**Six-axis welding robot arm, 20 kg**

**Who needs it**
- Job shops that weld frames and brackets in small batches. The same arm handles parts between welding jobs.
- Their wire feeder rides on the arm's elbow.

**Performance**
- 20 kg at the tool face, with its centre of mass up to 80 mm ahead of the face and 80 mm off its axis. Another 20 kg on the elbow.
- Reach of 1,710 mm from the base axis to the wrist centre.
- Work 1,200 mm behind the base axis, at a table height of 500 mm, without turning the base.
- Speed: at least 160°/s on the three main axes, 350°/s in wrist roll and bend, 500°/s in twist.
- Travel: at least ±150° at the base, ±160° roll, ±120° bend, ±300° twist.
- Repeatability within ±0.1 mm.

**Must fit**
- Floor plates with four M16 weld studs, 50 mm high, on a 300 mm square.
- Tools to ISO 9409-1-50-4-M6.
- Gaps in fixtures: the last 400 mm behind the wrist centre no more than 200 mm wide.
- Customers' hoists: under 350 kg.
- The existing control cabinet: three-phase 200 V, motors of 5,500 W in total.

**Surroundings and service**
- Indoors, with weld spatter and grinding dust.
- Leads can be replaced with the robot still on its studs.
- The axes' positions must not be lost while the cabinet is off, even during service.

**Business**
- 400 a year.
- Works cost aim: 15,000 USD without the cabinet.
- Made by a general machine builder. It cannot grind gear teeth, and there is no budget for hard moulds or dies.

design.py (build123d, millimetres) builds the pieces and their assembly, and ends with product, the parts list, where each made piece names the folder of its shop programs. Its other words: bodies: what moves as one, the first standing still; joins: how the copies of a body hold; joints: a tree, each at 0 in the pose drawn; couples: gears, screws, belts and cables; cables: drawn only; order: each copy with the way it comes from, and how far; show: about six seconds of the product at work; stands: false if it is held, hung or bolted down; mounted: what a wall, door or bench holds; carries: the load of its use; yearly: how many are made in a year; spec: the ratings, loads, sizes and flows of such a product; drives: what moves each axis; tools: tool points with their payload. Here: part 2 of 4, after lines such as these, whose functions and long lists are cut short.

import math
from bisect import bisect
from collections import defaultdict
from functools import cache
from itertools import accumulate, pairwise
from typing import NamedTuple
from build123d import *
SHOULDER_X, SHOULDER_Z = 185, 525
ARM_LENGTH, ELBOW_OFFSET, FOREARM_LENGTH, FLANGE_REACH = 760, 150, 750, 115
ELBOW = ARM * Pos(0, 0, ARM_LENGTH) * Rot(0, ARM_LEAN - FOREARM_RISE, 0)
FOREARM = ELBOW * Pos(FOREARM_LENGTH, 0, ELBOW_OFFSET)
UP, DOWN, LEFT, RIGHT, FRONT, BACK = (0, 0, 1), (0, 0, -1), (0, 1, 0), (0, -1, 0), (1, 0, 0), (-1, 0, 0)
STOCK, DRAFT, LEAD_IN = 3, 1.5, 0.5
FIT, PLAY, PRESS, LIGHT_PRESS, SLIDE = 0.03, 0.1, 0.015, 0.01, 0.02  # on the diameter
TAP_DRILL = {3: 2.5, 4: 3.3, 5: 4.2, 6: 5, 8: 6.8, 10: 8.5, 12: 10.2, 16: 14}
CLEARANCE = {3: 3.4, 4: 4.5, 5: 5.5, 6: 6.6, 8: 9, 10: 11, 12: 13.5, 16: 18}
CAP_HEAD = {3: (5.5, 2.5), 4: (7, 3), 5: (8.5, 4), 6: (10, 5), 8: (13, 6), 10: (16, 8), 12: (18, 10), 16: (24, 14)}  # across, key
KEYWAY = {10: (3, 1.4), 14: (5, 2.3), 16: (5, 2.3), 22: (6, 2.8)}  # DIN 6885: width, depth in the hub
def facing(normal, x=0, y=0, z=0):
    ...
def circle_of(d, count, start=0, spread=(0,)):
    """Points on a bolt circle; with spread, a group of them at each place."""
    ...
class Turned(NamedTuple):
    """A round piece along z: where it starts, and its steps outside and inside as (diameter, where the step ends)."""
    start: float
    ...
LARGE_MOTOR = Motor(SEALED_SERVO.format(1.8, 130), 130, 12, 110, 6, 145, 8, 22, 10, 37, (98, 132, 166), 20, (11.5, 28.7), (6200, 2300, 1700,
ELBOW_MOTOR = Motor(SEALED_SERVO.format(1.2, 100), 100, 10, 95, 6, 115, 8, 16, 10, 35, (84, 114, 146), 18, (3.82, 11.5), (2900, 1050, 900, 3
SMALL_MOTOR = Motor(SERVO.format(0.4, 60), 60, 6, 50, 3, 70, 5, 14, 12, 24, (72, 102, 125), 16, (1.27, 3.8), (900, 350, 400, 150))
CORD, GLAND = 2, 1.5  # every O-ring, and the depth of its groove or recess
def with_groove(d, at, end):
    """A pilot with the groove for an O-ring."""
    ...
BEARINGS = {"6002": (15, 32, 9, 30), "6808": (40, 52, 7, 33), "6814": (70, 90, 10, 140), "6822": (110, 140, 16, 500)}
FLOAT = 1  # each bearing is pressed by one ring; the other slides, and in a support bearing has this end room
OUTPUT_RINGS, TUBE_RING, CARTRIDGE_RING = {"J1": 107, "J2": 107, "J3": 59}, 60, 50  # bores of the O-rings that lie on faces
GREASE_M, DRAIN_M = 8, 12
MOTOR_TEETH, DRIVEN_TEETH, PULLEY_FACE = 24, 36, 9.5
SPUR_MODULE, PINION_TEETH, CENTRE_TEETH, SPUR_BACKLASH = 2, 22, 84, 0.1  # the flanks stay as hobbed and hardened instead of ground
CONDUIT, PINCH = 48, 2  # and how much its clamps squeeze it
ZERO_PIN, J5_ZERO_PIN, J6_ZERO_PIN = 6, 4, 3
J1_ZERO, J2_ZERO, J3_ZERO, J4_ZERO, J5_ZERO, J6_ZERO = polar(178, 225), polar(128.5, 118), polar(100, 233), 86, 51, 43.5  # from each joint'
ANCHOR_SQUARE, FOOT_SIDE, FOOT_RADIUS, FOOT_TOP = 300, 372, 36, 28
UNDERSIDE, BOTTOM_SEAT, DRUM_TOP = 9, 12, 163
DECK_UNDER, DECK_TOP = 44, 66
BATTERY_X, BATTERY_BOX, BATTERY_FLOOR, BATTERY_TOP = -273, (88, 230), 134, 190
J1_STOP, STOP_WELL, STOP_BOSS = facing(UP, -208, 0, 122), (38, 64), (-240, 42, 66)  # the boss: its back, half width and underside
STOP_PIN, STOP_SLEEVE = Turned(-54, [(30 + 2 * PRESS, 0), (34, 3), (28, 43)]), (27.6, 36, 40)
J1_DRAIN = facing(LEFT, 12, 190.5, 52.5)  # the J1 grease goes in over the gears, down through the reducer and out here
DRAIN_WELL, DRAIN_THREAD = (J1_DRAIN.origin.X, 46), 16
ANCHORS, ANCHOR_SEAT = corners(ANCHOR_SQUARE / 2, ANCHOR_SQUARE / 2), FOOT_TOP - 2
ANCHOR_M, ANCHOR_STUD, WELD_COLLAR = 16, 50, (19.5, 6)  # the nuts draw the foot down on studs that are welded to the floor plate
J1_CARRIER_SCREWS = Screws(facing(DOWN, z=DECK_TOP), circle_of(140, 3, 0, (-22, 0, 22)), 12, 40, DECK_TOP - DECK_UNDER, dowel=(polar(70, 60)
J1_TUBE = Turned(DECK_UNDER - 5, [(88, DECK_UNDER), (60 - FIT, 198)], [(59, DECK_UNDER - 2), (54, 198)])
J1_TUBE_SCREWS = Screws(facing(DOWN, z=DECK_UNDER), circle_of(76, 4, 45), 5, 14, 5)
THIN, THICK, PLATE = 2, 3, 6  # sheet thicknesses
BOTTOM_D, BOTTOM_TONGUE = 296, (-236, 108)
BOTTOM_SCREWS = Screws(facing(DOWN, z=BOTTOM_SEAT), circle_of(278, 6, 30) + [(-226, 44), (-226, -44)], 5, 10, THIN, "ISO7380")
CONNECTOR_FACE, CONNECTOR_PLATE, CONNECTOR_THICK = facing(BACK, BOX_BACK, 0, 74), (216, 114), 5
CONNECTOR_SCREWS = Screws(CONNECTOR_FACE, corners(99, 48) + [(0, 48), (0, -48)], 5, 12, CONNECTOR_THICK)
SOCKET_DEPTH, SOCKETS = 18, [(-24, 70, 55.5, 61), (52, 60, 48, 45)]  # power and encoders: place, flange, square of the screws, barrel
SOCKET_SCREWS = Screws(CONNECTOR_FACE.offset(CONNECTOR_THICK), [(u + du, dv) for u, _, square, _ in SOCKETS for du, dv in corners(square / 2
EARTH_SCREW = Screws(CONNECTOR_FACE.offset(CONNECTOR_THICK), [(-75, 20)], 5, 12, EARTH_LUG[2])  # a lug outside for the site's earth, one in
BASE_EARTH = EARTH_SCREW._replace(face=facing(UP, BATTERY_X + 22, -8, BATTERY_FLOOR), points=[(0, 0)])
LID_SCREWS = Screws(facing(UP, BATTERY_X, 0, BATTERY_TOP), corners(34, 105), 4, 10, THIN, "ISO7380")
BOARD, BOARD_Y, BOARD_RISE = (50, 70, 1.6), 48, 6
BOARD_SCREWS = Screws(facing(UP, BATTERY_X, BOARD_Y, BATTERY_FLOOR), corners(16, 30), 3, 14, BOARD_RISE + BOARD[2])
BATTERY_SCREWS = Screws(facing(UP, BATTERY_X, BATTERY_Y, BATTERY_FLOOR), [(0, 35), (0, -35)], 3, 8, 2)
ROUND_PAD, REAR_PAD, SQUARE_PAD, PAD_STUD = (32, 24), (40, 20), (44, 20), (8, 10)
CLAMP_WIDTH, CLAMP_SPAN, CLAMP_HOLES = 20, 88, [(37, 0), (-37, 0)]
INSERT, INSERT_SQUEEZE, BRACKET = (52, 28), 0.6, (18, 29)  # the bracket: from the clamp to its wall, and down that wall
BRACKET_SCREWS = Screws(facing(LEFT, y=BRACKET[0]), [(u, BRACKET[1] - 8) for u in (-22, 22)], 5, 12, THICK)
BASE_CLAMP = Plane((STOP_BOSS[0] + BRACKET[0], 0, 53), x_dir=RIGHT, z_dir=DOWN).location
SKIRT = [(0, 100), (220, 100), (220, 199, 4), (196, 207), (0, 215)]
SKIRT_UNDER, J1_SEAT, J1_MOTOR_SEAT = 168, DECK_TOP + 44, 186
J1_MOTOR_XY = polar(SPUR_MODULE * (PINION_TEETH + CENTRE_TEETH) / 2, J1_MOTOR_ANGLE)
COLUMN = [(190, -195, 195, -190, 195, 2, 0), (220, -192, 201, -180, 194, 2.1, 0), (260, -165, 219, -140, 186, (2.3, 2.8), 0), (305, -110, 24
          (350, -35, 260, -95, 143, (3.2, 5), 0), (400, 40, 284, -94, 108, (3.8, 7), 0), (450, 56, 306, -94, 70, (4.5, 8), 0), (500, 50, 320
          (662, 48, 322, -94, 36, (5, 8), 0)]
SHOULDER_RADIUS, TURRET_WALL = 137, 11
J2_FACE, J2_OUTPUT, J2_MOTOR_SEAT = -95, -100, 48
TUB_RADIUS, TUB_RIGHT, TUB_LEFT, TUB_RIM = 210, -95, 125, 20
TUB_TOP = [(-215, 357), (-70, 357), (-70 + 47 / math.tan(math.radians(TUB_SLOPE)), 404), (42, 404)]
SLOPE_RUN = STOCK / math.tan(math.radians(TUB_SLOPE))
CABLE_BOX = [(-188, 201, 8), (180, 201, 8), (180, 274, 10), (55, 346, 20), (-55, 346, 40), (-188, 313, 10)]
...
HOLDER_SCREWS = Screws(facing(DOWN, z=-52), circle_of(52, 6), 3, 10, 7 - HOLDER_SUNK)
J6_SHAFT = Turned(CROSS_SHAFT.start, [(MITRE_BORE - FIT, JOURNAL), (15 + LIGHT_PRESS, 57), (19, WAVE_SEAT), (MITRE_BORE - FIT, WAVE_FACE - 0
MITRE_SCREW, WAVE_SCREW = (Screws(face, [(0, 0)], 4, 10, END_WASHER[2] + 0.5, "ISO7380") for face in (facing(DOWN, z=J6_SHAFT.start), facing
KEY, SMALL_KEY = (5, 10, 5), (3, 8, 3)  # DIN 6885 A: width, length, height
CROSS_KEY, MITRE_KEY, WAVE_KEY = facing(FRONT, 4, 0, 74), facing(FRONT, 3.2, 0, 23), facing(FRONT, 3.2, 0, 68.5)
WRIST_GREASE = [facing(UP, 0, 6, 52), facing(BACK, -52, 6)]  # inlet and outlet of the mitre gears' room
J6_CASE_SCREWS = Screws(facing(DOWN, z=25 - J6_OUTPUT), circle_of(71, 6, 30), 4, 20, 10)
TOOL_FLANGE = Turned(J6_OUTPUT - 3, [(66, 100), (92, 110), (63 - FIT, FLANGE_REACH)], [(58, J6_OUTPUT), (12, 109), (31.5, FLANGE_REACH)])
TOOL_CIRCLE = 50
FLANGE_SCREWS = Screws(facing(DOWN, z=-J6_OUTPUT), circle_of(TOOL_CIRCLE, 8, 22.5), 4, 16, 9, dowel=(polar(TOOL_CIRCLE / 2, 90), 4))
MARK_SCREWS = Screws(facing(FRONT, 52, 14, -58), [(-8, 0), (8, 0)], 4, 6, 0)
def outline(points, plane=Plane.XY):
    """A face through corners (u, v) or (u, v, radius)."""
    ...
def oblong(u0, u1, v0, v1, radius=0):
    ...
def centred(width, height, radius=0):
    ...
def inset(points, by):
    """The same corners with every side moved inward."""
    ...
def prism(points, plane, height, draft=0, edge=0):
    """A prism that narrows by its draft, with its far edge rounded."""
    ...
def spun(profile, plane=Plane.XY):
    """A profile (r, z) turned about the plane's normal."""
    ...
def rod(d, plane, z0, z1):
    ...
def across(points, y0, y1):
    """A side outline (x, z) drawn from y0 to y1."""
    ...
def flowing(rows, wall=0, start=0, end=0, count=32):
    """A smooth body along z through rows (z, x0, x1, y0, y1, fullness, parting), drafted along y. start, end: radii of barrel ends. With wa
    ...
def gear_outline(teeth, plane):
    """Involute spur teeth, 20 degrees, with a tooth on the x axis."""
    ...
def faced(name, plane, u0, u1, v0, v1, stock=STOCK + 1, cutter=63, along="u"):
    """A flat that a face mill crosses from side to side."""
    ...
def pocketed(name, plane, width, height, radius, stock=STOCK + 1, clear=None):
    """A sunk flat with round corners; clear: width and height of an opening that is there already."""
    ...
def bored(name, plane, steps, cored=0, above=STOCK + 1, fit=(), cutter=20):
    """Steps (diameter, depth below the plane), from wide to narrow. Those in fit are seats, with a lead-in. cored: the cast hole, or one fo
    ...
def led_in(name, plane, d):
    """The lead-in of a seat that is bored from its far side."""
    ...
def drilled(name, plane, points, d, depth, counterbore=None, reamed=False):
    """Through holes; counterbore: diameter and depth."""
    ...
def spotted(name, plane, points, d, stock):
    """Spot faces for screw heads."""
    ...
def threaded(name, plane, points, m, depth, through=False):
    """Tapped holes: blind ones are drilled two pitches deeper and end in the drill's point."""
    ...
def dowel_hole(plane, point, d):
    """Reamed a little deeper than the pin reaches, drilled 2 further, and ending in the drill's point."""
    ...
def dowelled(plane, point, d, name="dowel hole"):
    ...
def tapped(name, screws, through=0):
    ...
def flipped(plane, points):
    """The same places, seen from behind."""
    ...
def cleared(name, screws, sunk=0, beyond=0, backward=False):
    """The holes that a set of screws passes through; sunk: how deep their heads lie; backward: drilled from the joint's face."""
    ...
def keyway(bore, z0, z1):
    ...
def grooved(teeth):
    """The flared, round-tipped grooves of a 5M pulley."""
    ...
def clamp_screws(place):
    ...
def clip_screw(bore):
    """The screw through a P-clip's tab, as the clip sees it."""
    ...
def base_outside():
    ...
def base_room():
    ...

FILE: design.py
def make_base():
    with BuildPart() as base:
        add(base_outside() - base_room())
        faced("foot", facing(DOWN), -190, 190, -190, 190, cutter=80)
        spotted("room for the studs' weld collars", facing(DOWN, z=WELD_COLLAR[1] + 1), ANCHORS, 22, WELD_COLLAR[1] + 1)
        bored("bottom plate seat", facing(DOWN, z=BOTTOM_SEAT), [(BOTTOM_D + 2, 0)], cored=256)
        pocketed("bottom plate tongue", facing(DOWN, BOTTOM_TONGUE[0] + 58, 0, BOTTOM_SEAT), 120, BOTTOM_TONGUE[1] + 4, 12)
        bored("bolt seat under the deck", facing(DOWN, z=DECK_UNDER), [(164, 0)], cored=52)
        bored("cable tube O-ring recess", facing(DOWN, z=DECK_UNDER), [(TUBE_RING + 2.5 * CORD, GLAND)], cored=52, above=0)
        tapped("bottom plate", BOTTOM_SCREWS)
        tapped("cable tube", J1_TUBE_SCREWS)
        cleared("J1 reducer bolts", J1_CARRIER_SCREWS, beyond=8)
        bored("top of the deck", facing(UP, z=DECK_TOP + 4), [(202, 0)], cored=52)
        bored("J1 reducer seat", facing(UP, z=DECK_TOP + 4), [(176, 4), (OUTPUT_RINGS["J1"] + 2 * CORD, 4 + GLAND)], cored=52, above=0, fit=[176])
        bored("cable tube bore", facing(UP, z=DECK_TOP - GLAND), [(60, DECK_TOP - DECK_UNDER - GLAND)], cored=52, above=0, fit=[60])
        spotted("anchor spot faces", facing(UP, z=ANCHOR_SEAT), ANCHORS, 34, 3)
        drilled("anchor holes", facing(UP, z=ANCHOR_SEAT), ANCHORS, CLEARANCE[ANCHOR_M], FOOT_TOP)
        faced("battery lid seat", LID_SCREWS.face, -50, 50, -120, 120, along="v")
        pocketed("battery box floor", facing(UP, BATTERY_X, 0, BATTERY_FLOOR), 62, 202, 20, stock=3)
        bored("battery lead hole", facing(UP, BATTERY_X, -8, BATTERY_FLOOR), [(26, 13)], above=0, cutter=16)
        pocketed("J1 stop well", J1_STOP, *STOP_WELL, 10, stock=16)
        drilled("J1 stop pin", J1_STOP, [(0, 0)], 30, J1_STOP.origin.Z - STOP_BOSS[2], reamed=True)
        dowelled(facing(UP, z=DRUM_TOP + 1), J1_ZERO, ZERO_PIN, "J1 zero hole")
        drilled("J1 grease well", facing(UP, z=DECK_TOP - GLAND), [DRAIN_WELL], 10, DECK_TOP - GLAND - J1_DRAIN.origin.Z)
        threaded("J1 grease outlet", J1_DRAIN, [(0, 0)], DRAIN_M, DRAIN_THREAD)
        drilled("J1 grease outlet", J1_DRAIN.offset(-DRAIN_THREAD), [(0, 0)], TAP_DRILL[DRAIN_M], J1_DRAIN.origin.Y - DRAIN_THREAD - DRAIN_WELL[1] + 6)
        tapped("harness bracket", BRACKET_SCREWS.moved(BASE_CLAMP))
        tapped("earth", BASE_EARTH, through=12)
        tapped("battery lid", LID_SCREWS)
        tapped("board", BOARD_SCREWS, through=12)
        tapped("battery holder", BATTERY_SCREWS, through=12)
        faced("connector face", CONNECTOR_FACE, -125, 125, -66, 70)
        tapped("connector plate", CONNECTOR_SCREWS)
    return base.part


def tub_plan(by, front):
    """The rear of the turret in plan, less a wall."""
    return rod(2 * (TUB_RADIUS - by), Plane.XY, 100, 480) & prism(oblong(-250, front, TUB_RIGHT + by, TUB_LEFT - by, 10), facing(UP, z=100), 380)


@cache
def turret_outside():
    shoulder = facing(RIGHT, SHOULDER_X, 0, SHOULDER_Z)
    tub = [outline(inset(oblong(-240, 92, 192, 416, 6), abs(y) / 35), facing(RIGHT, y=y)).outer_wire() for y in (TUB_LEFT, 0, TUB_RIGHT)]
    box_depth = STOCK - CABLE_BOX_FACE
    with BuildPart() as turret:
        add(flowing(COLUMN, end=SHOULDER_RADIUS))
        add(spun([(0, 0), (SHOULDER_RADIUS + 1, 0), (SHOULDER_RADIUS - 1.5, STOCK - J2_FACE, 7), (0, STOCK - J2_FACE)], shoulder))
        add(spun([(0, 0), (SHOULDER_RADIUS + 1, 0), (SHOULDER_RADIUS, -28, 16), (92, -40, 6), (89, -J2_MOTOR_SEAT - STOCK, 3), (0, -J2_MOTOR_SEAT - STOCK)], shoulder))
        add(spun([(0, J2_MOTOR_SEAT + STOCK + 0.5), (96, J2_MOTOR_SEAT + STOCK + 0.5, 4), (104, 160), (0, 160)], facing(LEFT, SHOULDER_X, 0, SHOULDER_Z)), mode=Mode.SUBTRACT)
        for plane, height in ((facing(RIGHT), 34), (facing(LEFT), 14)):
            add(prism([(x, z * plane.y_dir.Z, 8) for x, z in ((105, 610), (262, 622), (180, 679), (100, 672))], plane, height, 4, edge=5))  # the lug on top of the shoulder
        add(spun(SKIRT))
        add(Solid.make_loft(tub, ruled=True) & rod(2 * TUB_RADIUS, Plane.XY, 100, 480))
        add(prism(inset(CABLE_BOX, -box_depth * math.tan(math.radians(1))), facing(RIGHT), box_depth, 1))
        x, y, z = EYES[0]
        add(prism(oblong(x - 18, x + 18, z - 42, z + 4, 10), facing(RIGHT, y=-238), -y - 220, 2, edge=9))
        x, y, z = EYES[1]
        add(prism(oblong(x - 22, x + 22, -z - 4, -235, 10), facing(LEFT, y=TUB_LEFT - 8), y + 28 - TUB_LEFT, 2, edge=9))
    return turret.part


@cache
def turret_room():
    shoulder, motor = facing(LEFT, SHOULDER_X, 0, SHOULDER_Z), facing(UP, *J1_MOTOR_XY)
    floor, (dimple, sunk) = J1_MOTOR_SEAT - 2, PINION_DIMPLE
    with BuildPart() as room:
        add(flowing(COLUMN[:7], TURRET_WALL, count=14) - spun([(0, -150), (SHOULDER_RADIUS - 6, -150), (SHOULDER_RADIUS - 6, 16), (112, 36), (114, 150), (0, 150)], shoulder))
        add(tub_plan(TURRET_WALL, 60) & across([(-250, floor), (80, floor), (80, 385), (-6, 385), (-62, 338), (-250, 338)], -150, 150))
        add(tub_plan(TUB_RIM, 24) & rod(600, Plane.XY, 300, 470))
        add(across([*((x + SLOPE_RUN * (0 < k < 3), z + STOCK) for k, (x, z) in enumerate(TUB_TOP)), (TUB_TOP[-1][0], 470), (TUB_TOP[0][0], 470)], TUB_RIGHT - 8, TUB_LEFT + 8))
        add(across(inset(CABLE_BOX, 10), CABLE_BOX_FACE + 16, -60))
        add(across(CABLE_WINDOW, CABLE_BOX_FACE - 40, CABLE_BOX_FACE + 20))
        add(prism(oblong(-52, 52, -14, 48, 5), Plane(TURRET_CLAMP).offset(-12), 14), mode=Mode.SUBTRACT)
        add(rod(176, motor, 150, J1_MOTOR_SEAT + STOCK) & rod(372, Plane.XY, 150, 200), mode=Mode.SUBTRACT)
        add(rod(100, Plane.XY, 150, 193), mode=Mode.SUBTRACT)
        add(rod(GROMMET_HOLE + 20, J2_GROMMET, -10, 60), mode=Mode.SUBTRACT)
        add(rod(24, facing(UP, *J1_ZERO), 150, CABLE_BOX[0][1] + 12), mode=Mode.SUBTRACT)
        add(prism(oblong(-80, 34, 12, 34, 6), BRACKET_SCREWS.moved(POST_CLAMP).face.offset(-20), 20), mode=Mode.SUBTRACT)  # the post of the harness clamp
        add(prism(oblong(-14, 14, -60, 34, 6), COUPLING_SCREWS.face.offset(-14), 14), mode=Mode.SUBTRACT)
        add([rod(20, facing(RIGHT, x, CABLE_BOX_FACE, z), -24, -8) for x, z in BOX_COVER_BOLTS.points], mode=Mode.SUBTRACT)
        under = spun([(0, 60), (224, 60), (224, SKIRT_UNDER), (138, SKIRT_UNDER, 8), (131, J1_SEAT - STOCK), (99, J1_SEAT - STOCK), (97, 136), (92, 140), (92, 166, 4),
                      (42, 166), (42, 173), (30, 173), (30, 205), (0, 205)])
        add(under - spun([(0, 128), (44, 128, 8), (46, 175), (0, 175)], motor).cut(rod(220, Plane.XY, 100, 200)) - prism(oblong(196, 218, -15, 15, 4), facing(UP, z=155), 30))
        add(spun([(0, PINION_FLOOR - sunk), (dimple, PINION_FLOOR - sunk, 3), (dimple + sunk, PINION_FLOOR), (31, PINION_FLOOR, 3), (31, 172), (52, 172), (52, 200), (0, 200)], motor))
        add(spun([(0, -135), (116, -135), (116, -47), (98, -47), (98, -16), (116, -16, 6), (116, 10, 14), (52, 20, 6), (52, 95), (0, 95)], shoulder))
    return room.part


def make_turret():
    shoulder = facing(RIGHT, SHOULDER_X, J2_FACE, SHOULDER_Z)
    (back, low), (foot, _), (_, high), (front, _) = TUB_TOP
    eye_x, _, eye_z = EYES[0]
    with BuildPart() as turret:
        add(turret_outside() - turret_room())
        bored("J1 reducer face", facing(DOWN, z=J1_SEAT), [(268, 0)], cored=196)
        bored("J1 reducer pilot", facing(DOWN, z=J1_SEAT), [(204, 19)], cored=194, above=0, fit=[204])
        bored("centre gear bearing and seal", facing(DOWN, z=166), [(90 + SLIDE, 9 + FLOAT), (75, 18), (64, 28)], cored=58, above=0, fit=[90 + SLIDE, 75])
        tapped("J1 reducer case", J1_CASE_SCREWS)
        threaded("J1 grease inlet", facing(DOWN, z=166), [(J1_GREASE.origin.X, -J1_GREASE.origin.Y)], GREASE_M, 18, through=True)
        drilled("J1 zero hole", *flipped(facing(UP, z=SKIRT_UNDER), [J1_ZERO]), ZERO_PIN, CABLE_BOX[0][1] + 12 - SKIRT_UNDER, reamed=True)
        bored("J1 motor seat", facing(UP, *J1_MOTOR_XY, J1_MOTOR_SEAT), [(168, 0)], cored=104, above=8, cutter=80)
        bored("J1 motor pilot", facing(UP, *J1_MOTOR_XY, J1_MOTOR_SEAT), [(LARGE_MOTOR.pilot, 9)], cored=102, above=0, fit=[LARGE_MOTOR.pilot])
        tapped("J1 motor", J1_MOTOR_SCREWS)
        faced("top cover seat, low", facing(UP, z=low), back, foot + SLOPE_RUN, TUB_RIGHT - 5, TUB_LEFT + 5, along="v")
        faced("top cover seat, high", facing(UP, z=high), front - 63, front, TUB_RIGHT - 5, TUB_LEFT + 5, along="v")
        for screws in TOP_COVER_SCREWS:
            tapped("top cover", screws)
        for at in EYES:
            bored("eye bolt seat", facing(UP, *at), [(32, 0)], above=5, cutter=16)
            threaded("eye bolt", facing(UP, *at), [(0, 0)], 12, 24)
        spotted("J2 lead seat", J2_GROMMET, [(0, 0)], GROMMET_HOLE + 10, 60)
        drilled("J2 lead hole", J2_GROMMET, [(0, 0)], GROMMET_HOLE, 28)
        threaded("J2 rear stop", J2_REAR_PAD, [(0, 0)], PAD_STUD[0], 13, through=True)
        bored("shoulder face", shoulder, [(276, 0)], cored=230)
        bored("J2 reducer seat", shoulder, [(240, 51), (202, 81)], cored=(230, 194), above=0, fit=[202])
        bored("J2 motor pilot", shoulder.offset(J2_FACE - 16), [(LARGE_MOTOR.pilot, J2_MOTOR_SEAT - 15)], cored=102, above=1, fit=[LARGE_MOTOR.pilot])
        tapped("J2 reducer case", J2_CASE_SCREWS)
        threaded("bracket holes", shoulder.offset(4), [(x - SHOULDER_X, z - SHOULDER_Z) for x, z in COLUMN_HOLES], 6, 20, through=True)
        tapped("zero mark", J2_MARK_SCREWS)
        dowelled(shoulder, J2_ZERO, ZERO_PIN, "J2 zero hole")
        faced("cable box rim", BOX_COVER_SCREWS.face, -195, 190, 195, eye_z - 44)
        faced("cable box rim, rear", BOX_COVER_SCREWS.face, -195, eye_x - 20, 280, 352, along="v")
        faced("cable box rim, front", BOX_COVER_SCREWS.face, eye_x + 20, 190, 280, 352, along="v")
        tapped("cable box cover", BOX_COVER_SCREWS)
        tapped("cable box cover", BOX_COVER_BOLTS)
        tapped("harness bracket", BRACKET_SCREWS.moved(POST_CLAMP))
        tapped("arm coupling", COUPLING_SCREWS, through=14)
        pocketed("conduit notch", Plane(TURRET_CLAMP * Pos(0, 32)), CONDUIT + 4, 90, 10, stock=CONDUIT + 4)
        pocketed("conduit clamp seat", Plane(TURRET_CLAMP), CLAMP_SPAN + 8, CLAMP_WIDTH + 10, 10, stock=CONDUIT + 4)
        tapped("conduit clamp", clamp_screws(TURRET_CLAMP), through=13)
        motor = facing(LEFT, SHOULDER_X, J2_MOTOR_SEAT, SHOULDER_Z)
        bored("J2 motor seat", motor, [(182, 0)], cored=102)
        led_in("J2 motor pilot", motor, LARGE_MOTOR.pilot)
        tapped("J2 motor", J2_MOTOR_SCREWS)
        threaded("J2 grease inlet", J2_GREASE, [(0, 0)], GREASE_M, 35, through=True)
        threaded("J2 stop", J2_PAD, [(0, 0)], PAD_STUD[0], 13, through=True)
    return turret.part


@cache
def arm_outside():
    elbow = facing(LEFT, z=ARM_LENGTH)
    x, z = J2_STRIKER
    channel = prism(CHANNEL, facing(RIGHT, y=-105), 130, -DRAFT) - prism(CHANNEL_BED, facing(FRONT, -150), 300)
    with BuildPart() as arm:
        add(flowing(ARM_ROWS, start=101, end=94, count=44))
        add(spun(ARM_HUB, facing(LEFT)))
        add(spun([(0, -112), (93.2, -112), (92.4, J3_OUTPUT + 6), (0, J3_OUTPUT + 6)], elbow))
        add(prism(oblong(40, x, z - 18, z + 18, 6), facing(RIGHT, y=ARM_PARTING), 78, 3, edge=5))
        add(prism(oblong(40, x, -z - 18, -z + 18, 6), facing(LEFT, y=ARM_PARTING), 6, 3))
        add(prism(centred(20, 20, 8), facing(RIGHT, ARM_COVER_SCREWS.points[4][0], -190, ARM_COVER_SCREWS.points[4][1]), 33, 2))  # boss under the cover's top rear screw
        add(channel, mode=Mode.SUBTRACT)
        add(spun([(0, J2_HUB_FLOOR - STOCK - 0.5), (86, J2_HUB_FLOOR - STOCK - 0.5), (90, -240), (0, -240)], facing(LEFT)), mode=Mode.SUBTRACT)
        add(spun([(0, J3_HUB_FLOOR - STOCK - 0.5), (64, J3_HUB_FLOOR - STOCK - 0.5), (68, -240), (0, -240)], elbow), mode=Mode.SUBTRACT)
    return arm.part


@cache
def arm_room():
    with BuildPart() as room:
        add(prism([(-102, 165, 20), (55, 165, 20), (47, 375, 200), (44, 585, 20), (-92, 585, 20), (-102, 375, 200)], facing(RIGHT, y=-119), 41, 3, edge=8))
        add(rod(REAR_PAD[0] + 16, J3_REAR_PAD, -14, 10), mode=Mode.SUBTRACT)
        add([prism(centred(60, 90, 20), facing(RIGHT, CHANNEL_X, -150, z), 50, 2) for z in ARM_WINDOWS])
    return room.part


def make_lower_arm():
    with BuildPart() as arm:
        add(arm_outside() - arm_room())
        for name, z, output, floor, rim, pilot in (("J2", 0, J2_OUTPUT, J2_HUB_FLOOR, 246, 168), ("J3", ARM_LENGTH, J3_OUTPUT, J3_HUB_FLOOR, 190, 120)):
            face = facing(LEFT, 0, output + STOCK, z)
            bored(f"{name} hub face", face, [(rim, 0)], above=2 * STOCK + 1)
            bored(f"{name} reducer seat", face, [(pilot, STOCK), (OUTPUT_RINGS[name] + 2 * CORD, STOCK + GLAND)], above=0, fit=[pilot])
            bored(f"{name} bolt seat", facing(RIGHT, 0, floor, z), [(pilot + 2, 0)], above=STOCK + 2)
        cleared("J2 hub bolts", J2_HUB_SCREWS, beyond=4)
        cleared("J3 hub bolts", J3_HUB_SCREWS, beyond=4)
        drilled("J2 zero hole", facing(LEFT, J2_ZERO[0], -102, J2_ZERO[1]), [(0, 0)], ZERO_PIN, 44, reamed=True)
        drilled("J3 zero hole", facing(LEFT, J3_ZERO[0], -90, ARM_LENGTH + J3_ZERO[1]), [(0, 0)], ZERO_PIN, 38, reamed=True)
        for plug in (J2_HUB_PLUG, J3_HUB_PLUG):
            threaded("grease port", plug, [(0, 0)], GREASE_M, 28, through=True)
        faced("cover seat", ARM_COVER_SCREWS.face, -125, 75, 105, 625, stock=8, along="v")
        tapped("cover", ARM_COVER_SCREWS)
        for place in ARM_CLAMPS:
            pocketed("conduit clamp seat", Plane(place), CLAMP_SPAN + 6, 60, 10)
            tapped("conduit clamp", clamp_screws(place), through=11)
        tapped("earth", ARM_EARTH, through=11)
        bored("J3 stop seat", J3_PAD, [(36, 0)], above=6, cutter=16)
        threaded("J3 stop", J3_PAD, [(0, 0)], PAD_STUD[0], 13)
        spotted("zero mark seats", J3_MARK_SCREWS.face, J3_MARK_SCREWS.points, 8, 3)
        tapped("zero mark", J3_MARK_SCREWS)
        bored("J3 rear stop seat", J3_REAR_PAD, [(REAR_PAD[0] + 4, 0)], above=14, cutter=16)
        threaded("J3 rear stop", J3_REAR_PAD, [(0, 0)], PAD_STUD[0], 14, through=True)
    return arm.part


@cache
def elbow_outside():
    block = Solid.make_loft([outline(points, facing(RIGHT, y=y)).outer_wire() for y, points in ELBOW_BLOCK.items()], ruled=True)
    with BuildPart() as elbow:
        add(flowing(ELBOW_ROWS, count=22))
        add(spun([(0, 0), (ELBOW_RADIUS + 1, 0), (ELBOW_RADIUS - 1, STOCK - J3_FACE, 5), (0, STOCK - J3_FACE)], facing(RIGHT)))
        add(spun([(0, 0), (ELBOW_RADIUS + 1, 0), (ELBOW_RADIUS, -14, 10), (76, -23, 4), (74, -J3_MOTOR_SEAT - STOCK), (0, -J3_MOTOR_SEAT - STOCK)], facing(RIGHT)))
        add(prism(oblong(-76, 58, -58, 58, 14), facing(LEFT, y=J3_MOTOR_SEAT + STOCK + 0.5), 90, -3), mode=Mode.SUBTRACT)
        add(block.fillet(9, block.faces().sort_by(Axis.Y)[-1].edges()))
        add(rod(218, facing(FRONT, z=ELBOW_OFFSET), 225, COLLAR_SEAT + 6))
        add(prism(oblong(-58, 58, 200, 292, 8), facing(FRONT, BLOCK_BACK - 9), 20))
        for side in (facing(RIGHT), facing(LEFT)):
            add([prism([(u, z * side.y_dir.Z, r) for u, z, r in oblong(x - 12, x + 12, 270, FEEDER_TOP + STOCK, 3)], side, FEEDER_HALF, DRAFT) for x in FEEDER_RAILS])
    return elbow.part


@cache
def elbow_room():
    j4 = facing(FRONT, z=ELBOW_OFFSET)
    block = Solid.make_loft([outline(inset(ELBOW_BLOCK[at], ELBOW_WALL + 1), facing(RIGHT, y=y)).outer_wire() for at, y in ((110, 100), (68, 63), (0, 0), (-186, -168))], ruled=True)
    with BuildPart() as room:
        add((flowing(ELBOW_ROWS[3:], ELBOW_WALL, count=12) & rod(600, Plane.XY, 68, SHELF - 13)) - rod(2 * ELBOW_RADIUS - 4, facing(LEFT), -100, 44))
        add(rod(GROMMET_HOLE + 20, J3_GROMMET, -10, 30), mode=Mode.SUBTRACT)
        add(block - rod(220, j4, COLLAR_SEAT - 20, 300))
        add(prism(oblong(-33, 33, 185, 275, 12), facing(FRONT, BLOCK_BACK + 4), 12))  # keeps the cast wall 5 behind the J4 belt
        add(prism(oblong(108, 160, -44, -36, 3), facing(UP, z=40), 145), mode=Mode.SUBTRACT)  # a guard between the leads and the J4 pulley
        add(prism(oblong(124, 158, 182, 222, 6), COUPLING_PLATE_SCREWS.face.offset(-12), 12), mode=Mode.SUBTRACT)
        add([prism(centred(20, 2 * FEEDER_HALF - 6, 9), facing(UP, x, 0, FEEDER_TOP - 26), 26) for x in FEEDER_RAILS], mode=Mode.SUBTRACT)
        add(across(ELBOW_WINDOW, ELBOW_COVER_SEAT - 40, -160))
        add(prism(oblong(28, 96, -40, 40, 12), facing(UP, z=180), 40))
        add(prism(oblong(-30, BLOCK_BACK - 6, -104, 104), facing(UP, z=SHELF + STOCK), 100))
        add(spun([(0, 200), (71, 200), (71, COLLAR_SEAT + STOCK), (112, COLLAR_SEAT + STOCK), (112, 290), (0, 290)], j4))
        add(spun([(0, -120), (89, -120), (89, -55), (72, -55), (72, -24), (94, -24, 5), (94, -4, 10), (44, 1, 5), (44, 70), (0, 70)], facing(LEFT)))
    return room.part

def make_elbow_housing():
    face, motor, collar = facing(RIGHT, y=J3_FACE), facing(LEFT, y=J3_MOTOR_SEAT), COLLAR_SCREWS.face
    with BuildPart() as elbow:
        add(elbow_outside() - elbow_room())
        bored("J3 face", face, [(218, 0)], cored=176)
        bored("J3 reducer seat", face, [(185, 32), (150, 62)], cored=(176, 142), above=0, fit=[150])
        bored("J3 motor pilot", facing(RIGHT, y=-2), [(ELBOW_MOTOR.pilot, J3_MOTOR_SEAT + 3)], cored=86, above=1, fit=[ELBOW_MOTOR.pilot])
        tapped("J3 reducer case", J3_CASE_SCREWS)
        dowelled(face, J3_ZERO, ZERO_PIN, "J3 zero hole")
        tapped("coupling plate", COUPLING_PLATE_SCREWS, through=12)
        faced("cover seat", ELBOW_COVER_SCREWS.face, 118, 248, 45, 298, along="v")
        tapped("cover", ELBOW_COVER_SCREWS)
        pocketed("conduit notch", Plane(SPOUT * facing(RIGHT, 0, CONDUIT / 2 - PINCH, 22).location), CONDUIT + 2, 70, 10, stock=CONDUIT / 2)
        pocketed("J3 motor seat", motor, 108, 108, 10, clear=(60, 60))
        led_in("J3 motor pilot", motor, ELBOW_MOTOR.pilot)
        tapped("J3 motor", J3_MOTOR_SCREWS.seen_from(ELBOW))
        threaded("J3 grease inlet", J3_GREASE, [(0, 0)], GREASE_M, 33, through=True)
        spotted("J3 lead seat", J3_GROMMET, [(0, 0)], GROMMET_HOLE + 10, 14)
        drilled("J3 lead hole", J3_GROMMET, [(0, 0)], GROMMET_HOLE, 11)
        bored("collar face", collar, [(222, 0)], cored=140)
        bored("collar pilot", collar, [(148, 22)], cored=140, above=0, fit=[148])
        tapped("collar", COLLAR_SCREWS)
        faced("hood seat", facing(UP, z=SHELF), -20, BLOCK_BACK - 6, -104, 104, along="v")
        tapped("hood", HOOD_SCREWS, through=14)
        faced("feeder rails", facing(UP, z=FEEDER_TOP), FEEDER_RAILS[0] - 14, FEEDER_RAILS[1] + 14, -FEEDER_HALF - 2, FEEDER_HALF + 2, stock=STOCK + 2, along="v")
        threaded("feeder", facing(UP, z=FEEDER_TOP), FEEDER_HOLES, 8, 17)
        for name, seat, m in (("feeder socket", FEEDER_SOCKET, 16), ("spare port", AIR_PLUG, 12)):
            bored(f"{name} seat", seat, [(m + 18, 0)], above=8, cutter=16)
            threaded(name, seat, [(0, 0)], m, 10, through=True)
        faced("J4 motor plate seat", J4_PLATE_FACE, -104, 104, -58, J4_PLATE_FACE.origin.Z - SHELF)
        drilled("J4 pulley hole", J4_PLATE_FACE, [(0, 0)], 50, 14)
        spotted("room for the motor screws' tips", J4_PLATE_FACE.offset(-1.5), circle_of(SMALL_MOTOR.bolts, 4, 45), 10, 1.5)
        tapped("J4 motor plate", J4_PLATE_SCREWS, through=14)
    return elbow.part


@cache
def forearm_outside():
    wires = []
    for x, crown, edge in FOREARM_SECTIONS:
        top, bottom = ([(x, way * 80, way * (edge - 2)), (x, 0, way * crown), (x, -way * 80, way * (edge - 2))] for way in (1, -1))
        wires.append(Wire([Edge.make_three_point_arc(*top), Edge.make_line(top[2], bottom[0]), Edge.make_three_point_arc(*bottom), Edge.make_line(bottom[2], top[0])]))
    wide = CHEEK + STOCK + 1
    sides = prism([(wide, 0), (wide - 2, 80), (2 - wide, 80), (-wide, 0), (2 - wide, -80), (wide - 2, -80)], facing(FRONT, -450), 550)
    slot = lambda end, half, z: outline(oblong(end, 160, -half, half, half - 1), facing(UP, z=z)).outer_wire()
    gap = [(SCOOP_END - 18, FORK + 2.5, 75), (FORK_END - 1, FORK + 0.7, 22)]
    flange = FOREARM_ROOT + ROOT_THICK + 2
    with BuildPart() as forearm:
        add(Solid.make_loft(wires, ruled=True))
        add([rod(2 * tip, side, -CHEEK + 30, 13) for side, tip in zip(SIDES, TIP_RADII)])
        add(sides, mode=Mode.INTERSECT)
        add(Solid.make_loft([*(slot(end, half, -z) for end, half, z in gap), slot(FORK_END, FORK, 0), *(slot(*row) for row in gap[::-1])], ruled=True), mode=Mode.SUBTRACT)
        add(rod(ROOT_D, facing(FRONT), FOREARM_ROOT - 6, flange + 5) & across([(-450, -100), (flange - 1, -100), (flange + 1, 0), (flange - 1, 100), (-450, 100)], -100, 100))
    return forearm.part


@cache
def forearm_room():
    with BuildPart() as room:
        add(across([(-408, -54, 10), (-215, -47, 20), (-152, -16, 8), (-152, 16, 8), (-215, 47, 20), (-408, 54, 10)], 14 - MOTOR_BED, MOTOR_BED - 14))
        add([across(oblong(x - 34, x + 34, -38, 38, 6), -100, 100) for x in (J5_MOTOR_X, J6_MOTOR_X)])
        add(spun([(0, -465), (100, -465), (100, FOREARM_ROOT - STOCK), (30, FOREARM_ROOT - STOCK), (30, -400), (0, -400)], facing(FRONT)))
        add(rod(CHEEK_BORES[1][1] - 6, facing(LEFT), -105, 105))
        add(rod(CHEEK_BORES[0][1] - 6, facing(LEFT), -105, -40))
    return room.part


def make_forearm():
    with BuildPart() as forearm:
        add(forearm_outside() - forearm_room())
        for side, (wide, pilot), bed, cover, cheek, plate in zip(SIDES, CHEEK_BORES, MOTOR_BEDS, SIDE_COVER_SCREWS, CHEEK_SCREWS, WRIST_PLATE_SCREWS):
            faced("cover seat", side, SIDE_COVER_END - 1, 70, -70, 70, stock=5, along="v")
            faced("root bolt seats", side, FOREARM_ROOT + ROOT_THICK, FOREARM_ROOT + ROOT_THICK + 16, -68, 68, stock=ROOT_D / 2 - CHEEK + 1, cutter=16, along="v")
            bored("J5 seat", side, [(wide, CHEEK - CHEEK_SEAT), (pilot, CHEEK - FORK + 1)], cored=pilot - 8, above=0, fit=[pilot])
            pocketed("belt channel", Plane(side.location * Pos(-130, 0, -10)), 126, 72, 12, stock=10)
            pocketed("motor plate seat", bed, WRIST_PLATE[0] + 12, WRIST_PLATE[1] + 6, 8, stock=CHEEK - MOTOR_BED, clear=(66, 74))
            tapped("side cover", cover)
            tapped("J5 flange", cheek, through=10)
            tapped("motor plate", plate, through=15)
        root = facing(BACK, FOREARM_ROOT)
        bored("root face", root, [(ROOT_D + 6, 0)], cored=58)
        bored("root pilot", root, [(ROOT_PILOT, 3.5)], cored=58, above=0, fit=[ROOT_PILOT])
        bored("gland seat", root, [(GLAND_D, GLAND_DEPTH)], cored=58, above=-3.5)
        cleared("root bolts", ROOT_SCREWS, beyond=3, backward=True)
        drilled("way for the J4 zero pin", root, [(0, -J4_ZERO)], ZERO_PIN + 1, ROOT_THICK + 4)
        drilled("J5 zero hole", SIDES[1], [(-J5_ZERO, 0)], J5_ZERO_PIN, CHEEK - FORK, reamed=True)
        for y, z in ROOT_SCREWS.points:
            if abs(z) > abs(y):
                side = math.copysign(1, z)
                pocketed("root bolt seat", facing((0, 0, side), FOREARM_ROOT + ROOT_THICK + 10, y, z - 7 * side), 20, 32, 8.5, stock=22)
    return forearm.part


@cache
def wrist_outside():
    with BuildPart() as wrist:
        add(spun([(0, -52), (64, -52), (64, -26, 3), (58, -24), (58, -6, 5), (52, -2), (52, 14), (55, 17, 2), (55, 52), (0, 52)], facing(LEFT)))
        add(spun([(0, -20), (WRIST_D / 2 - 3, -20), (WRIST_D / 2 - 3, -58), (WRIST_D / 2, -68), (WRIST_D / 2, WRIST_NOSE - 6), (0, WRIST_NOSE - 6)]))
        add(prism(centred(34, 18, 6), MARK_SCREWS.face.offset(-52), 54, 2))
    return wrist.part


@cache
def wrist_room():
    end = WRIST_HALF + 2
    with BuildPart() as room:
        add(spun([(0, -75), (66, -75), (66, -end), (37, -end), (37, -33), (0, -33)], facing(LEFT)))
        add(spun([(0, -19), (22, -19), (22, end), (60, end), (60, 75), (0, 75)], facing(LEFT)))
        add(spun([(0, -10), (18, -10), (18, -55), (28, -55), (28, -79), (37, -79), (37, WRIST_NOSE - 2), (50, WRIST_NOSE - 2), (50, -125), (0, -125)]))
    return room.part


def make_wrist_body():
    right, left, nose = facing(RIGHT, y=-WRIST_HALF), facing(LEFT, y=WRIST_HALF), facing(DOWN, z=WRIST_NOSE)
    with BuildPart() as wrist:
        add(wrist_outside() - wrist_room())
        bored("right face", right, [(132, 0)], cored=72, above=2.5)
        bored("J5 reducer seat", right, [(80, WRIST_HALF + J5_OUTPUT)], above=0, fit=[80])
        bored("left face", left, [(114, 0)], cored=42, above=2.5)
        bored("cartridge bore", left, [(CARTRIDGE_RING + 2.5 * CORD, GLAND), (50, WRIST_HALF - J5_OUTPUT - J5_FLOOR)], above=0, fit=[50], cutter=16)
        cleared("J5 output bolts", J5_OUTPUT_SCREWS, beyond=1, backward=True)
        tapped("cartridge", CARTRIDGE_SCREWS)
        dowelled(left, (0, -J5_ZERO), J5_ZERO_PIN, "J5 zero hole")
        bored("nose", nose, [(100, 0)], cored=72, above=2.5)
        bored("J6 reducer seat", nose, [(81, 23), (62, 47), (42, 80)], cored=(72, 54, 34), above=0, fit=[62, 42], cutter=16)
        tapped("J6 reducer case", J6_CASE_SCREWS)
        tapped("J6 bearing holder", HOLDER_SCREWS)
        dowelled(nose, (-J6_ZERO, 0), J6_ZERO_PIN, "J6 zero hole")
        for port in WRIST_GREASE:
            threaded("grease port", port, [(0, 0)], GREASE_M, 28, through=True)
        faced("zero mark pad", MARK_SCREWS.face, -18, 18, -10, 10, stock=3, cutter=20)
        tapped("zero mark", MARK_SCREWS)
    return wrist.part


# ---------------------------------------------------------------- Cast covers
def side_cover_dome(side, wall):
    half, radius, top = SIDE_COVER_HALF - 12 - wall, TIP_RADII[side] - 12 - wall, SIDE_COVER_DEPTH - wall
    start = -12 if wall else 1
    flare = (1 - start) * math.tan(math.radians(4))
    ridge = prism(inset(oblong(SIDE_COVER_END + 13 + wall, 10, -half, half, 26 - wall), -flare), facing(UP, z=start), top - start, 4, edge=10 - wall)
    return ridge + spun([(0, start), (radius + flare, start), (radius - 1.5, top, 10 - wall), (0, top)])


@cache
def side_cover_outside(side):
    """z runs outward from the forearm's cheek."""
    tip = TIP_RADII[side]
    with BuildPart() as cover:
        add(prism([(SIDE_COVER_END, -SIDE_COVER_HALF, 38), (0, -SIDE_COVER_HALF), (0, SIDE_COVER_HALF), (SIDE_COVER_END, SIDE_COVER_HALF, 38)], facing(UP, z=-2), SIDE_COVER_RIM + 2, 3))
        add(spun([(0, -2), (tip, -2), (tip - 0.4, SIDE_COVER_RIM, 1), (0, SIDE_COVER_RIM)]))
        add(side_cover_dome(side, 0))
    return cover.part


def forearm_cover(side):
    d, depth = PULLEY_RELIEF
    with BuildPart() as cover:
        add(side_cover_outside(side) - side_cover_dome(side, SIDE_COVER_WALL))
        faced("sealing face", facing(DOWN), SIDE_COVER_END - 2, TIP_RADII[side] + 2, -70, 70, stock=2, cutter=80)
        for x in (0, (J5_MOTOR_X, J6_MOTOR_X)[side]):
            bored("pulley relief", facing(DOWN, x, 0, depth), [(d, 0)], above=2)
        drilled("screw holes", facing(DOWN), SIDE_COVER_HOLES[side], CLEARANCE[4], SIDE_COVER_RIM)
    return cover.part


def make_right_forearm_cover():
    return forearm_cover(0)


def make_left_forearm_cover():
    return forearm_cover(1)


def spout_shell(radius, start, end):
    return spun([(0, start), (radius, start), (radius, end - 62, 60), (radius - 19, end - 8, 8), (0, end)], Plane(SPOUT))


@cache
def elbow_cover_outside():
    with BuildPart() as cover:
        add(prism(ELBOW_BLOCK[-186], facing(RIGHT, y=ELBOW_COVER_SEAT + 2), ELBOW_COVER_THICK + 2, 3, edge=2))
        add(spout_shell(CONDUIT / 2 + 5, -8, SPOUT_LENGTH) & prism(centred(400, 400), Plane(SPOUT * facing(RIGHT, 0, 2, 192).location), 40, 3))
    return cover.part


def elbow_cover_room():
    return spout_shell(CONDUIT / 2 + 0.5, -36, SPOUT_LENGTH - 6)


def make_elbow_cover():
    face = facing(LEFT, y=ELBOW_COVER_SEAT)
    with BuildPart() as cover:
        add(elbow_cover_outside() - elbow_cover_room())
        faced("sealing face", face, 112, 248, -298, -45, stock=2, cutter=80, along="v")
        drilled("screw holes", face, [(x, -z) for x, z in ELBOW_COVER_SCREWS.points], CLEARANCE[5], ELBOW_COVER_THICK)
    return cover.part


@cache
def hood_outside():
    with BuildPart() as hood:
        for side in (facing(RIGHT), facing(LEFT)):
            seen = lambda points: [(x, z * side.y_dir.Z, *radius) for x, z, *radius in points]
            add(prism(seen(HOOD), side, HOOD_HALF, 1, edge=7))
            for x in {x for x, _ in HOOD_SCREWS.points}:
                add(prism(seen(oblong(x - 8, x + 8, SHELF - 6, SHELF + HOOD_SCREWS.grip + 1, 2)), side.offset(HOOD_HALF - 8), 21, 2))
    return hood.part


@cache
def hood_room():
    half = HOOD_HALF - HOOD_WALL
    with BuildPart() as room:
        add(across(inset(HOOD, HOOD_WALL + 0.5), -half, half))
        add(across(oblong(22, HOOD_FRONT + 10, SHELF - 20, SHELF + 10), -half, half))
        add(across([(HOOD_FRONT, SHELF - 30), (HOOD_FRONT + 40, SHELF - 30), (HOOD_FRONT + 40, 310), (HOOD_FRONT, 310)], -72, 72))
        add(across(oblong(0, HOOD_FRONT + 10, SHELF - 30, SHELF - 2), -72, 72))
    return room.part


def make_motor_hood():
    with BuildPart() as hood:
        add(hood_outside() - hood_room())
        faced("seat", facing(DOWN, z=SHELF), 0, HOOD_FRONT + 2, -70, 70, stock=2, cutter=80)
        cleared("screw holes", HOOD_SCREWS, beyond=2, backward=True)
        spotted("screw seats", HOOD_SCREWS.face.offset(HOOD_SCREWS.grip), HOOD_SCREWS.points, 9, 2)
    return hood.part


# ---------------------------------------------------------------- Sheet pieces: the flat ones lie on z = 0, the face that they are screwed to
def flat_piece(blank, thickness, holes):
    """holes: pairs of a diameter and its places."""
    with BuildPart() as plate:
        extrude(blank, thickness, dir=UP)
        for d, points in holes:
            with Locations(*points):
                Cylinder(d / 2, 3 * thickness, mode=Mode.SUBTRACT)
    return plate.part


def make_bottom_plate():
    end, width = BOTTOM_TONGUE
    with BuildSketch() as blank:
        Circle(BOTTOM_D / 2)
        add(outline(oblong(end, 0, -width / 2, width / 2, 12)))
        fillet([v for v in blank.vertices() if v.X < -100 and abs(math.hypot(v.X, v.Y) - BOTTOM_D / 2) < 0.1], 6)
    return flat_piece(blank.sketch, THIN, [(CLEARANCE[5], BOTTOM_SCREWS.points)])


def make_connector_plate():
    with BuildPart() as plate:
        add(flat_piece(outline(centred(*CONNECTOR_PLATE, 6)), CONNECTOR_THICK, [(CLEARANCE[5], CONNECTOR_SCREWS.points), *[(barrel + 1, [(u, 0)]) for u, _, _, barrel in SOCKETS]]))
        threaded("sockets", facing(UP, z=CONNECTOR_THICK), SOCKET_SCREWS.points, 4, CONNECTOR_THICK, through=True)
        threaded("earth", facing(UP, z=CONNECTOR_THICK), EARTH_SCREW.points, 5, CONNECTOR_THICK, through=True)
    return plate.part


def make_battery_lid():
    return flat_piece(outline(centred(BATTERY_BOX[0] - 3, BATTERY_BOX[1] - 3, 10)), THIN, [(CLEARANCE[4], LID_SCREWS.points)])


def make_cable_box_cover():
    x, _, z = EYES[0]
    edge = inset(CABLE_BOX, 1)
    notch = [(x + 22, edge[3][1], 3), (x + 22, z - 46, 4), (x - 22, z - 46, 4), (x - 22, edge[3][1], 3)]
    return flat_piece(outline([*edge[:4], *notch, edge[5]]), THICK, [(CLEARANCE[screws.m], screws.points) for screws in (BOX_COVER_SCREWS, BOX_COVER_BOLTS)])


def make_arm_cover():
    return flat_piece(outline(ARM_COVER), THICK, [(CLEARANCE[6], ARM_COVER_SCREWS.points)])


def folded(path, thickness):
    """The section of a strip whose underside follows the path, with an inside radius of one thickness at each bend."""
    under, over = [], []
    for k, p in enumerate(path):
        ways = [(Vector(b) - Vector(a)).normalized() for a, b in pairwise(path[max(k - 1, 0):k + 2])]
        n1, n2 = (Vector(-way.Y, way.X) for way in (ways[0], ways[-1]))
        shift, turn = (n1 + n2) * (thickness / (1 + n1.dot(n2))), n1.cross(n2).Z
        radii = (0, 0) if len(ways) < 2 else (2 * thickness, thickness) if turn > 0 else (thickness, 2 * thickness)
        under.append((*p, radii[0]))
        over.append((p[0] + shift.X, p[1] + shift.Y, radii[1]))
    return under + over[::-1]


def top_cover_path():
    front, high = TUB_TOP[-1]
    return [*TUB_TOP[:-1], (front - 2, high)]


def make_top_cover():
    with BuildPart() as cover:
        add(across(folded(top_cover_path(), THIN), TUB_RIGHT, TUB_LEFT))
        add(rod(2 * TUB_RADIUS, Plane.XY, 300, 480), mode=Mode.INTERSECT)
        for screws in TOP_COVER_SCREWS:
            cleared("screw holes", screws)
    return cover.part


def clamp_path(width, height):
    half = width / 2
    return [(-CLAMP_SPAN / 2, 0), (-half, 0), (-half, height), (half, height), (half, 0), (CLAMP_SPAN / 2, 0)]


def saddle(width, height):
    with BuildPart() as clamp:
        add(across(folded(clamp_path(width, height), THIN), -CLAMP_WIDTH / 2, CLAMP_WIDTH / 2))
        cleared("screw holes", clamp_screws(Location()))
    return clamp.part


def make_conduit_clamp():
    return saddle(CONDUIT, CONDUIT - PINCH)


def make_harness_clamp():
    return saddle(*INSERT)


def bracket_path():
    return [(-CLAMP_WIDTH / 2, -THICK), (BRACKET[0], -THICK), (BRACKET[0], -BRACKET[1])]


def make_harness_bracket():
    """Its x runs along the leads."""
    with BuildPart() as bracket:
        add(across(folded(bracket_path(), THICK), -CLAMP_SPAN / 2, CLAMP_SPAN / 2))
        cleared("wall screws", BRACKET_SCREWS.seen_from(Rot(0, 0, 90)))
        tapped("clamp", clamp_screws(Rot(0, 0, -90)), through=THICK)
    return bracket.part


def make_coupling_plate():
    with BuildPart() as plate:
        add(flat_piece(outline(oblong(*COUPLING_PLATE, 4)), THICK, [(CLEARANCE[5], COUPLING_PLATE_SCREWS.points)]))
        threaded("clips", facing(UP, z=THICK), [(CLIP_X + clip_screw(bore).points[0][0], z) for bore, z in CLIP_HEIGHTS.items()], 5, THICK, through=True)
    return plate.part


def motor_plate(size, slots, slot_angle):
    with BuildPart() as plate:
        with BuildSketch():
            RectangleRounded(*size, 6)
            Circle(SMALL_MOTOR.pilot / 2 + 0.1, mode=Mode.SUBTRACT)
            with Locations(*slots):
                SlotCenterToCenter(4, 6, rotation=slot_angle, mode=Mode.SUBTRACT)
        extrude(amount=PLATE)
        threaded("motor", facing(UP, z=PLATE), circle_of(SMALL_MOTOR.bolts, 4, 45), SMALL_MOTOR.m, PLATE, through=True)
    return plate.part


def make_wrist_motor_plate():
    return motor_plate(WRIST_PLATE, WRIST_SLOTS, 0)


def make_j4_motor_plate():
    return motor_plate(J4_PLATE, J4_SLOTS, 90)


def make_battery_board():
    return flat_piece(outline(centred(*BOARD[:2], 3)), BOARD[2], [(3.2, BOARD_SCREWS.points)])


# ---------------------------------------------------------------- Turned pieces
def section_of(piece):
    return outline(piece.profile(), Plane.XZ)


def make_j1_stop_pin():
    with BuildPart() as pin:
        revolve(section_of(STOP_PIN), Axis.Z)
    return pin.part


def make_j1_cable_tube():
    with BuildPart() as tube:
        revolve(section_of(J1_TUBE), Axis.Z)
        cleared("screw holes", J1_TUBE_SCREWS)
    return tube.part


def cut_teeth(teeth, z0, z1):
    gaps = rod(SPUR_MODULE * (teeth + 4), Plane.XY, z0, z1) - Solid.extrude(gear_outline(teeth, facing(UP, z=z0)), Vector(0, 0, z1 - z0))
    add(gaps, mode=Mode.SUBTRACT)


def make_j1_centre_gear():
    with BuildPart() as gear:
        revolve(section_of(CENTRE_GEAR), Axis.Z)
        cut_teeth(CENTRE_TEETH, CENTRE_GEAR.start, CENTRE_GEAR.outer[0][1])
        cleared("screw holes", CENTRE_GEAR_SCREWS, sunk=5.5)
    return gear.part


def make_j1_pinion():
    with BuildPart() as pinion:
        revolve(section_of(J1_PINION), Axis.Z)
        cut_teeth(PINION_TEETH, J1_PINION.outer[0][1], J1_PINION.end)
        keyway(LARGE_MOTOR.shaft, J1_PINION.start, J1_PINION.end)
    return pinion.part


def make_j4_collar():
    axis = facing(FRONT, z=ELBOW_OFFSET).location
    with BuildPart() as collar:
        revolve(section_of(COLLAR), Axis.Z)
        cleared("flange holes", COLLAR_SCREWS.seen_from(axis))
        tapped("J4 reducer case", J4_CASE_SCREWS.seen_from(axis))
        dowelled(facing(UP, z=COLLAR.end), (0, J4_ZERO), ZERO_PIN, "J4 zero hole")
    return collar.part


def make_j4_shaft():
    axis = facing(FRONT, z=ELBOW_OFFSET).location
    with BuildPart() as shaft:
        revolve(section_of(J4_SHAFT), Axis.Z)
        cleared("reducer bolts", J4_SHAFT_SCREWS.seen_from(axis), backward=True)
        tube, web = J4_TUBE_SCREWS.seen_from(axis), J4_SHAFT_SCREWS.grip
        threaded("cable tube", *flipped(tube.face.offset(-web), tube.points), tube.m, web, through=True)
        tapped("forearm", ROOT_SCREWS.moved(FOREARM).seen_from(J4_AXIS), through=14)
        drilled("J4 zero hole", facing(UP, z=J4_FACE), [(0, J4_ZERO)], ZERO_PIN, 14, reamed=True)
    return shaft.part


def make_j4_cable_tube():
    with BuildPart() as tube:
        revolve(section_of(J4_TUBE), Axis.Z)
        cleared("screw holes", J4_TUBE_SCREWS.seen_from(facing(FRONT, z=ELBOW_OFFSET).location))
    return tube.part


def make_j4_pulley():
    with BuildPart() as pulley:
        revolve(section_of(J4_PULLEY), Axis.Z)
        grooved(DRIVEN_TEETH)
        for face in J4_SET_SCREWS:
            threaded("set screw", face, [(0, 0)], 5, 9, through=True)
    return pulley.part


def keyed_pulley(sizes, teeth):
    with BuildPart() as pulley:
        revolve(section_of(sizes), Axis.Z)
        grooved(teeth)
        keyway(SMALL_MOTOR.shaft, sizes.start, sizes.end)
    return pulley.part


def make_motor_pulley():
    return keyed_pulley(MOTOR_PULLEY, MOTOR_TEETH)


def make_j5_pulley():
    return keyed_pulley(J5_PULLEY, DRIVEN_TEETH)


def make_pulley_cap():
    length = PULLEY_CAP.end - PULLEY_CAP.start
    with BuildPart() as cap:
        revolve(section_of(PULLEY_CAP), Axis.Z)
        drilled("screw hole", facing(UP, z=PULLEY_CAP.end), [(0, 0)], CLEARANCE[5], length, counterbore=(11, length - CAP_FLOOR))
    return cap.part


def make_bevel_cartridge():
    with BuildPart() as cartridge:
        revolve(section_of(CARTRIDGE), Axis.Z)
        cleared("screw holes", CARTRIDGE_SCREWS.seen_from(facing(LEFT).location))
    return cartridge.part


def make_j5_support_cap():
    with BuildPart() as cap:
        revolve(section_of(SUPPORT_CAP), Axis.Z)
        cleared("screw holes", CHEEK_SCREWS[1].seen_from(facing(LEFT).location))
    return cap.part


def make_j6_bearing_holder():
    with BuildPart() as holder:
        revolve(section_of(J6_HOLDER), Axis.Z)
        cleared("screw holes", HOLDER_SCREWS.seen_from(facing(DOWN).location), sunk=HOLDER_SUNK)
    return holder.part


def keyseat(plane, key):
    pocketed("keyseat", plane, *key[:2], key[0] / 2 - 0.001, stock=key[2] - 1)


def make_j6_cross_shaft():
    with BuildPart() as shaft:
        revolve(section_of(CROSS_SHAFT), Axis.Z)
        keyseat(MITRE_KEY, SMALL_KEY)
        keyseat(CROSS_KEY, KEY)
        tapped("gear screw", MITRE_SCREW)
        threaded("pulley screw", facing(UP, z=CROSS_SHAFT.end), [(0, 0)], 5, 11)
    return shaft.part


def make_j6_input_shaft():
    with BuildPart() as shaft:
        revolve(section_of(J6_SHAFT), Axis.Z)
        keyseat(MITRE_KEY, SMALL_KEY)
        keyseat(WAVE_KEY, SMALL_KEY)
        tapped("gear screw", MITRE_SCREW)
        tapped("wave generator screw", WAVE_SCREW)
    return shaft.part


def make_tool_flange():
    face = facing(UP, z=FLANGE_REACH)
    with BuildPart() as flange:
        revolve(section_of(TOOL_FLANGE), Axis.Z)
        cleared("reducer bolts", FLANGE_SCREWS.seen_from(facing(DOWN).location), sunk=5)
        threaded("tool bolts", face, circle_of(TOOL_CIRCLE, 4, 45), 6, FLANGE_REACH - J6_OUTPUT, through=True)
        drilled("dowel hole", face, [(TOOL_CIRCLE / 2, 0)], 6, FLANGE_REACH - J6_OUTPUT, reamed=True)
        drilled("J6 zero hole", facing(UP, z=TOOL_FLANGE.outer[1][1]), [(-J6_ZERO, 0)], J6_ZERO_PIN, 10, reamed=True)
    return flange.part


# ---------------------------------------------------------------- Bought pieces
def make_ring(bore, outside, width):
    return spun([(bore / 2, 0), (outside / 2, 0), (outside / 2, width), (bore / 2, width)])


@cache
def make_screw(standard, m, length):
    across_head, key = CAP_HEAD[m]
    r, height = {"ISO4762": (across_head / 2, m), "ISO7380": (0.95 * m if m < 6 else 0.875 * m, 0.55 * m), "ISO4026": (m / 2, 0)}[standard]
    head = {"ISO4762": [(r, 0), (r, 0.9 * m), (r - 0.1 * m, m)], "ISO7380": [(r, 0), (r, 0.15 * height), (0.8 * r, 0.6 * height), (0.4 * r, height)], "ISO4026": []}[standard]
    with BuildPart() as screw:
        revolve(outline([(0, -length), (m / 2 - 0.5, -length), (m / 2, 0.5 - length), (m / 2, 0), *head, (0, height)], Plane.XZ), Axis.Z)
        with BuildSketch(Plane.XY.offset(height)):
            RegularPolygon((key if standard == "ISO4762" else 0.55 * m) / 2, 6, major_radius=False)
        extrude(amount=-0.55 * m if standard == "ISO4762" else -0.35 * m, mode=Mode.SUBTRACT)
    return screw.part


def make_bearing_ring(number, outer):
    bore, outside, width, _ = BEARINGS[number]
    race, groove = (bore + share * (outside - bore) for share in (0.32, 0.22))
    gap = PLAY if outer else 0
    track = [(race + gap, 0.3 * width + gap / 2), (groove + gap, 0.7 * width - gap / 2), (race + gap, width)]
    return spun((Turned(0, [(outside, width)], track) if outer else Turned(0, track, [(bore, width)])).profile())

def make_lip_seal(bore, outside, width):
    r0, r1 = bore / 2, outside / 2
    return spun([(r0, 0.6 * width), (r0 + 2, 0.2 * width), (r0 + 2, 0), (r1 - 0.5, 0), (r1, 0.5), (r1, width - 0.5), (r1 - 0.5, width), (r1 - 2, width), (r1 - 2, 2), (r0 + 4, 2), (r0 + 2.5, width - 1), (r0, 0.75 * width)])


def make_o_ring(bore):
    return Solid.make_torus((bore + CORD) / 2, CORD / 2)


def tapped_in_unit(screws):
    for u, v in screws.points:
        add(rod(screws.m, Plane(screws.face.location * Pos(u, v)), -screws.thread_depth, 0), mode=Mode.SUBTRACT)
    if screws.dowel:
        add(dowel_hole(screws.face, *screws.dowel), mode=Mode.SUBTRACT)


def shaft_key(shaft, z0, z1):
    width, depth = KEYWAY[shaft]
    return prism(oblong(0, shaft / 2 + depth - 0.3, FIT / 2 - width / 2, width / 2 - FIT / 2), facing(UP, z=z0), z1 - z0)


def motor_frame(motor, z0, z1):
    """The square frame, fluted at its corners for the bolts."""
    with BuildSketch(Plane.XY.offset(z0)) as frame:
        RectangleRounded(motor.side, motor.side, 2)
        with Locations(*circle_of(motor.bolts + 2.4 * motor.m, 4, 45)):
            Circle(2.3 * motor.m, mode=Mode.SUBTRACT)
    return extrude(frame.sketch, z1 - z0, mode=Mode.PRIVATE)


def make_motor_stator(motor):
    back, gap = -motor.ends[0], 2 * PLAY
    with BuildPart() as stator:
        add(prism(centred(motor.side, motor.side), facing(DOWN), motor.flange) & rod(motor.bolts + 2.5 * motor.m, Plane.XY, -motor.flange, 0))
        add(motor_frame(motor, back, -motor.flange))
        pilot = with_groove(motor.pilot, 3, motor.pilot_length) if motor.pilot_length > 5 else [(motor.pilot - FIT, motor.pilot_length)]
        revolve(section_of(Turned(-1, pilot)), Axis.Z)
        if not motor.small:
            with Locations(*motor.sockets()):
                Box(*motor.plug)
        revolve(section_of(Turned(back, [(0.55 * motor.side + gap, -motor.flange - 8)])), Axis.Z, mode=Mode.SUBTRACT)
        add(rod(motor.shaft + 6 + PLAY, Plane.XY, back, 10), mode=Mode.SUBTRACT)
        with Locations(*circle_of(motor.bolts, 4, 45)):
            Cylinder(CLEARANCE[motor.m] / 2, 2 * motor.flange, mode=Mode.SUBTRACT)
    return stator.part


def make_motor_brake(motor):
    with BuildPart() as brake:
        add(motor_frame(motor, -motor.ends[1], -motor.ends[0]))
        add(rod(motor.shaft + 6 + PLAY, Plane.XY, -motor.ends[1], 0), mode=Mode.SUBTRACT)
    return brake.part


def make_motor_encoder(motor):
    side, length = round(0.66 * motor.side), motor.ends[2] - motor.ends[1]
    with BuildPart() as encoder:
        add(prism(centred(side, side, side / 5), facing(DOWN, z=-motor.ends[1]), length, 2, edge=3))
        if motor.small:
            with Locations(*motor.sockets()):
                Box(*motor.plug)
        add(rod(motor.shaft + 6 + PLAY, Plane.XY, -motor.ends[1] - 11, 0), mode=Mode.SUBTRACT)
    return encoder.part


def make_motor_rotor(motor):
    journal = motor.shaft + 6
    steps = [(journal, PLAY - motor.ends[0]), (0.55 * motor.side, -motor.flange - 8 - PLAY), (journal, motor.shoulder), (motor.shaft - FIT, motor.reach)]
    with BuildPart() as rotor:
        revolve(section_of(Turned(-motor.ends[1] - 10, steps)), Axis.Z)
        add(shaft_key(motor.shaft, motor.shoulder + 1, motor.reach - 1))
        tapped_in_unit(end_screw(motor))
    return rotor.part


def make_reducer_case(joint):
    unit, screws = JOINT_UNITS[joint].reducer, JOINT_UNITS[joint].case_screws
    with BuildPart() as case:
        revolve(section_of(unit.case), Axis.Z)
        cleared("bolt holes", screws)
    return case.part


def make_reducer_output(joint):
    unit, screws = JOINT_UNITS[joint].reducer, JOINT_UNITS[joint].output_screws
    with BuildPart() as output:
        revolve(section_of(unit.output), Axis.Z)
        if unit.spurs:
            count, radius, d, z0, z1 = unit.spurs
            crank = Turned(unit.output.end - 1, [(18, z0), (d, z1), (16, z1 + 1.5)])
            add([spun(crank.profile(), facing(UP, *at)) for at in circle_of(2 * radius, count, 90)])
        tapped_in_unit(screws)
    return output.part
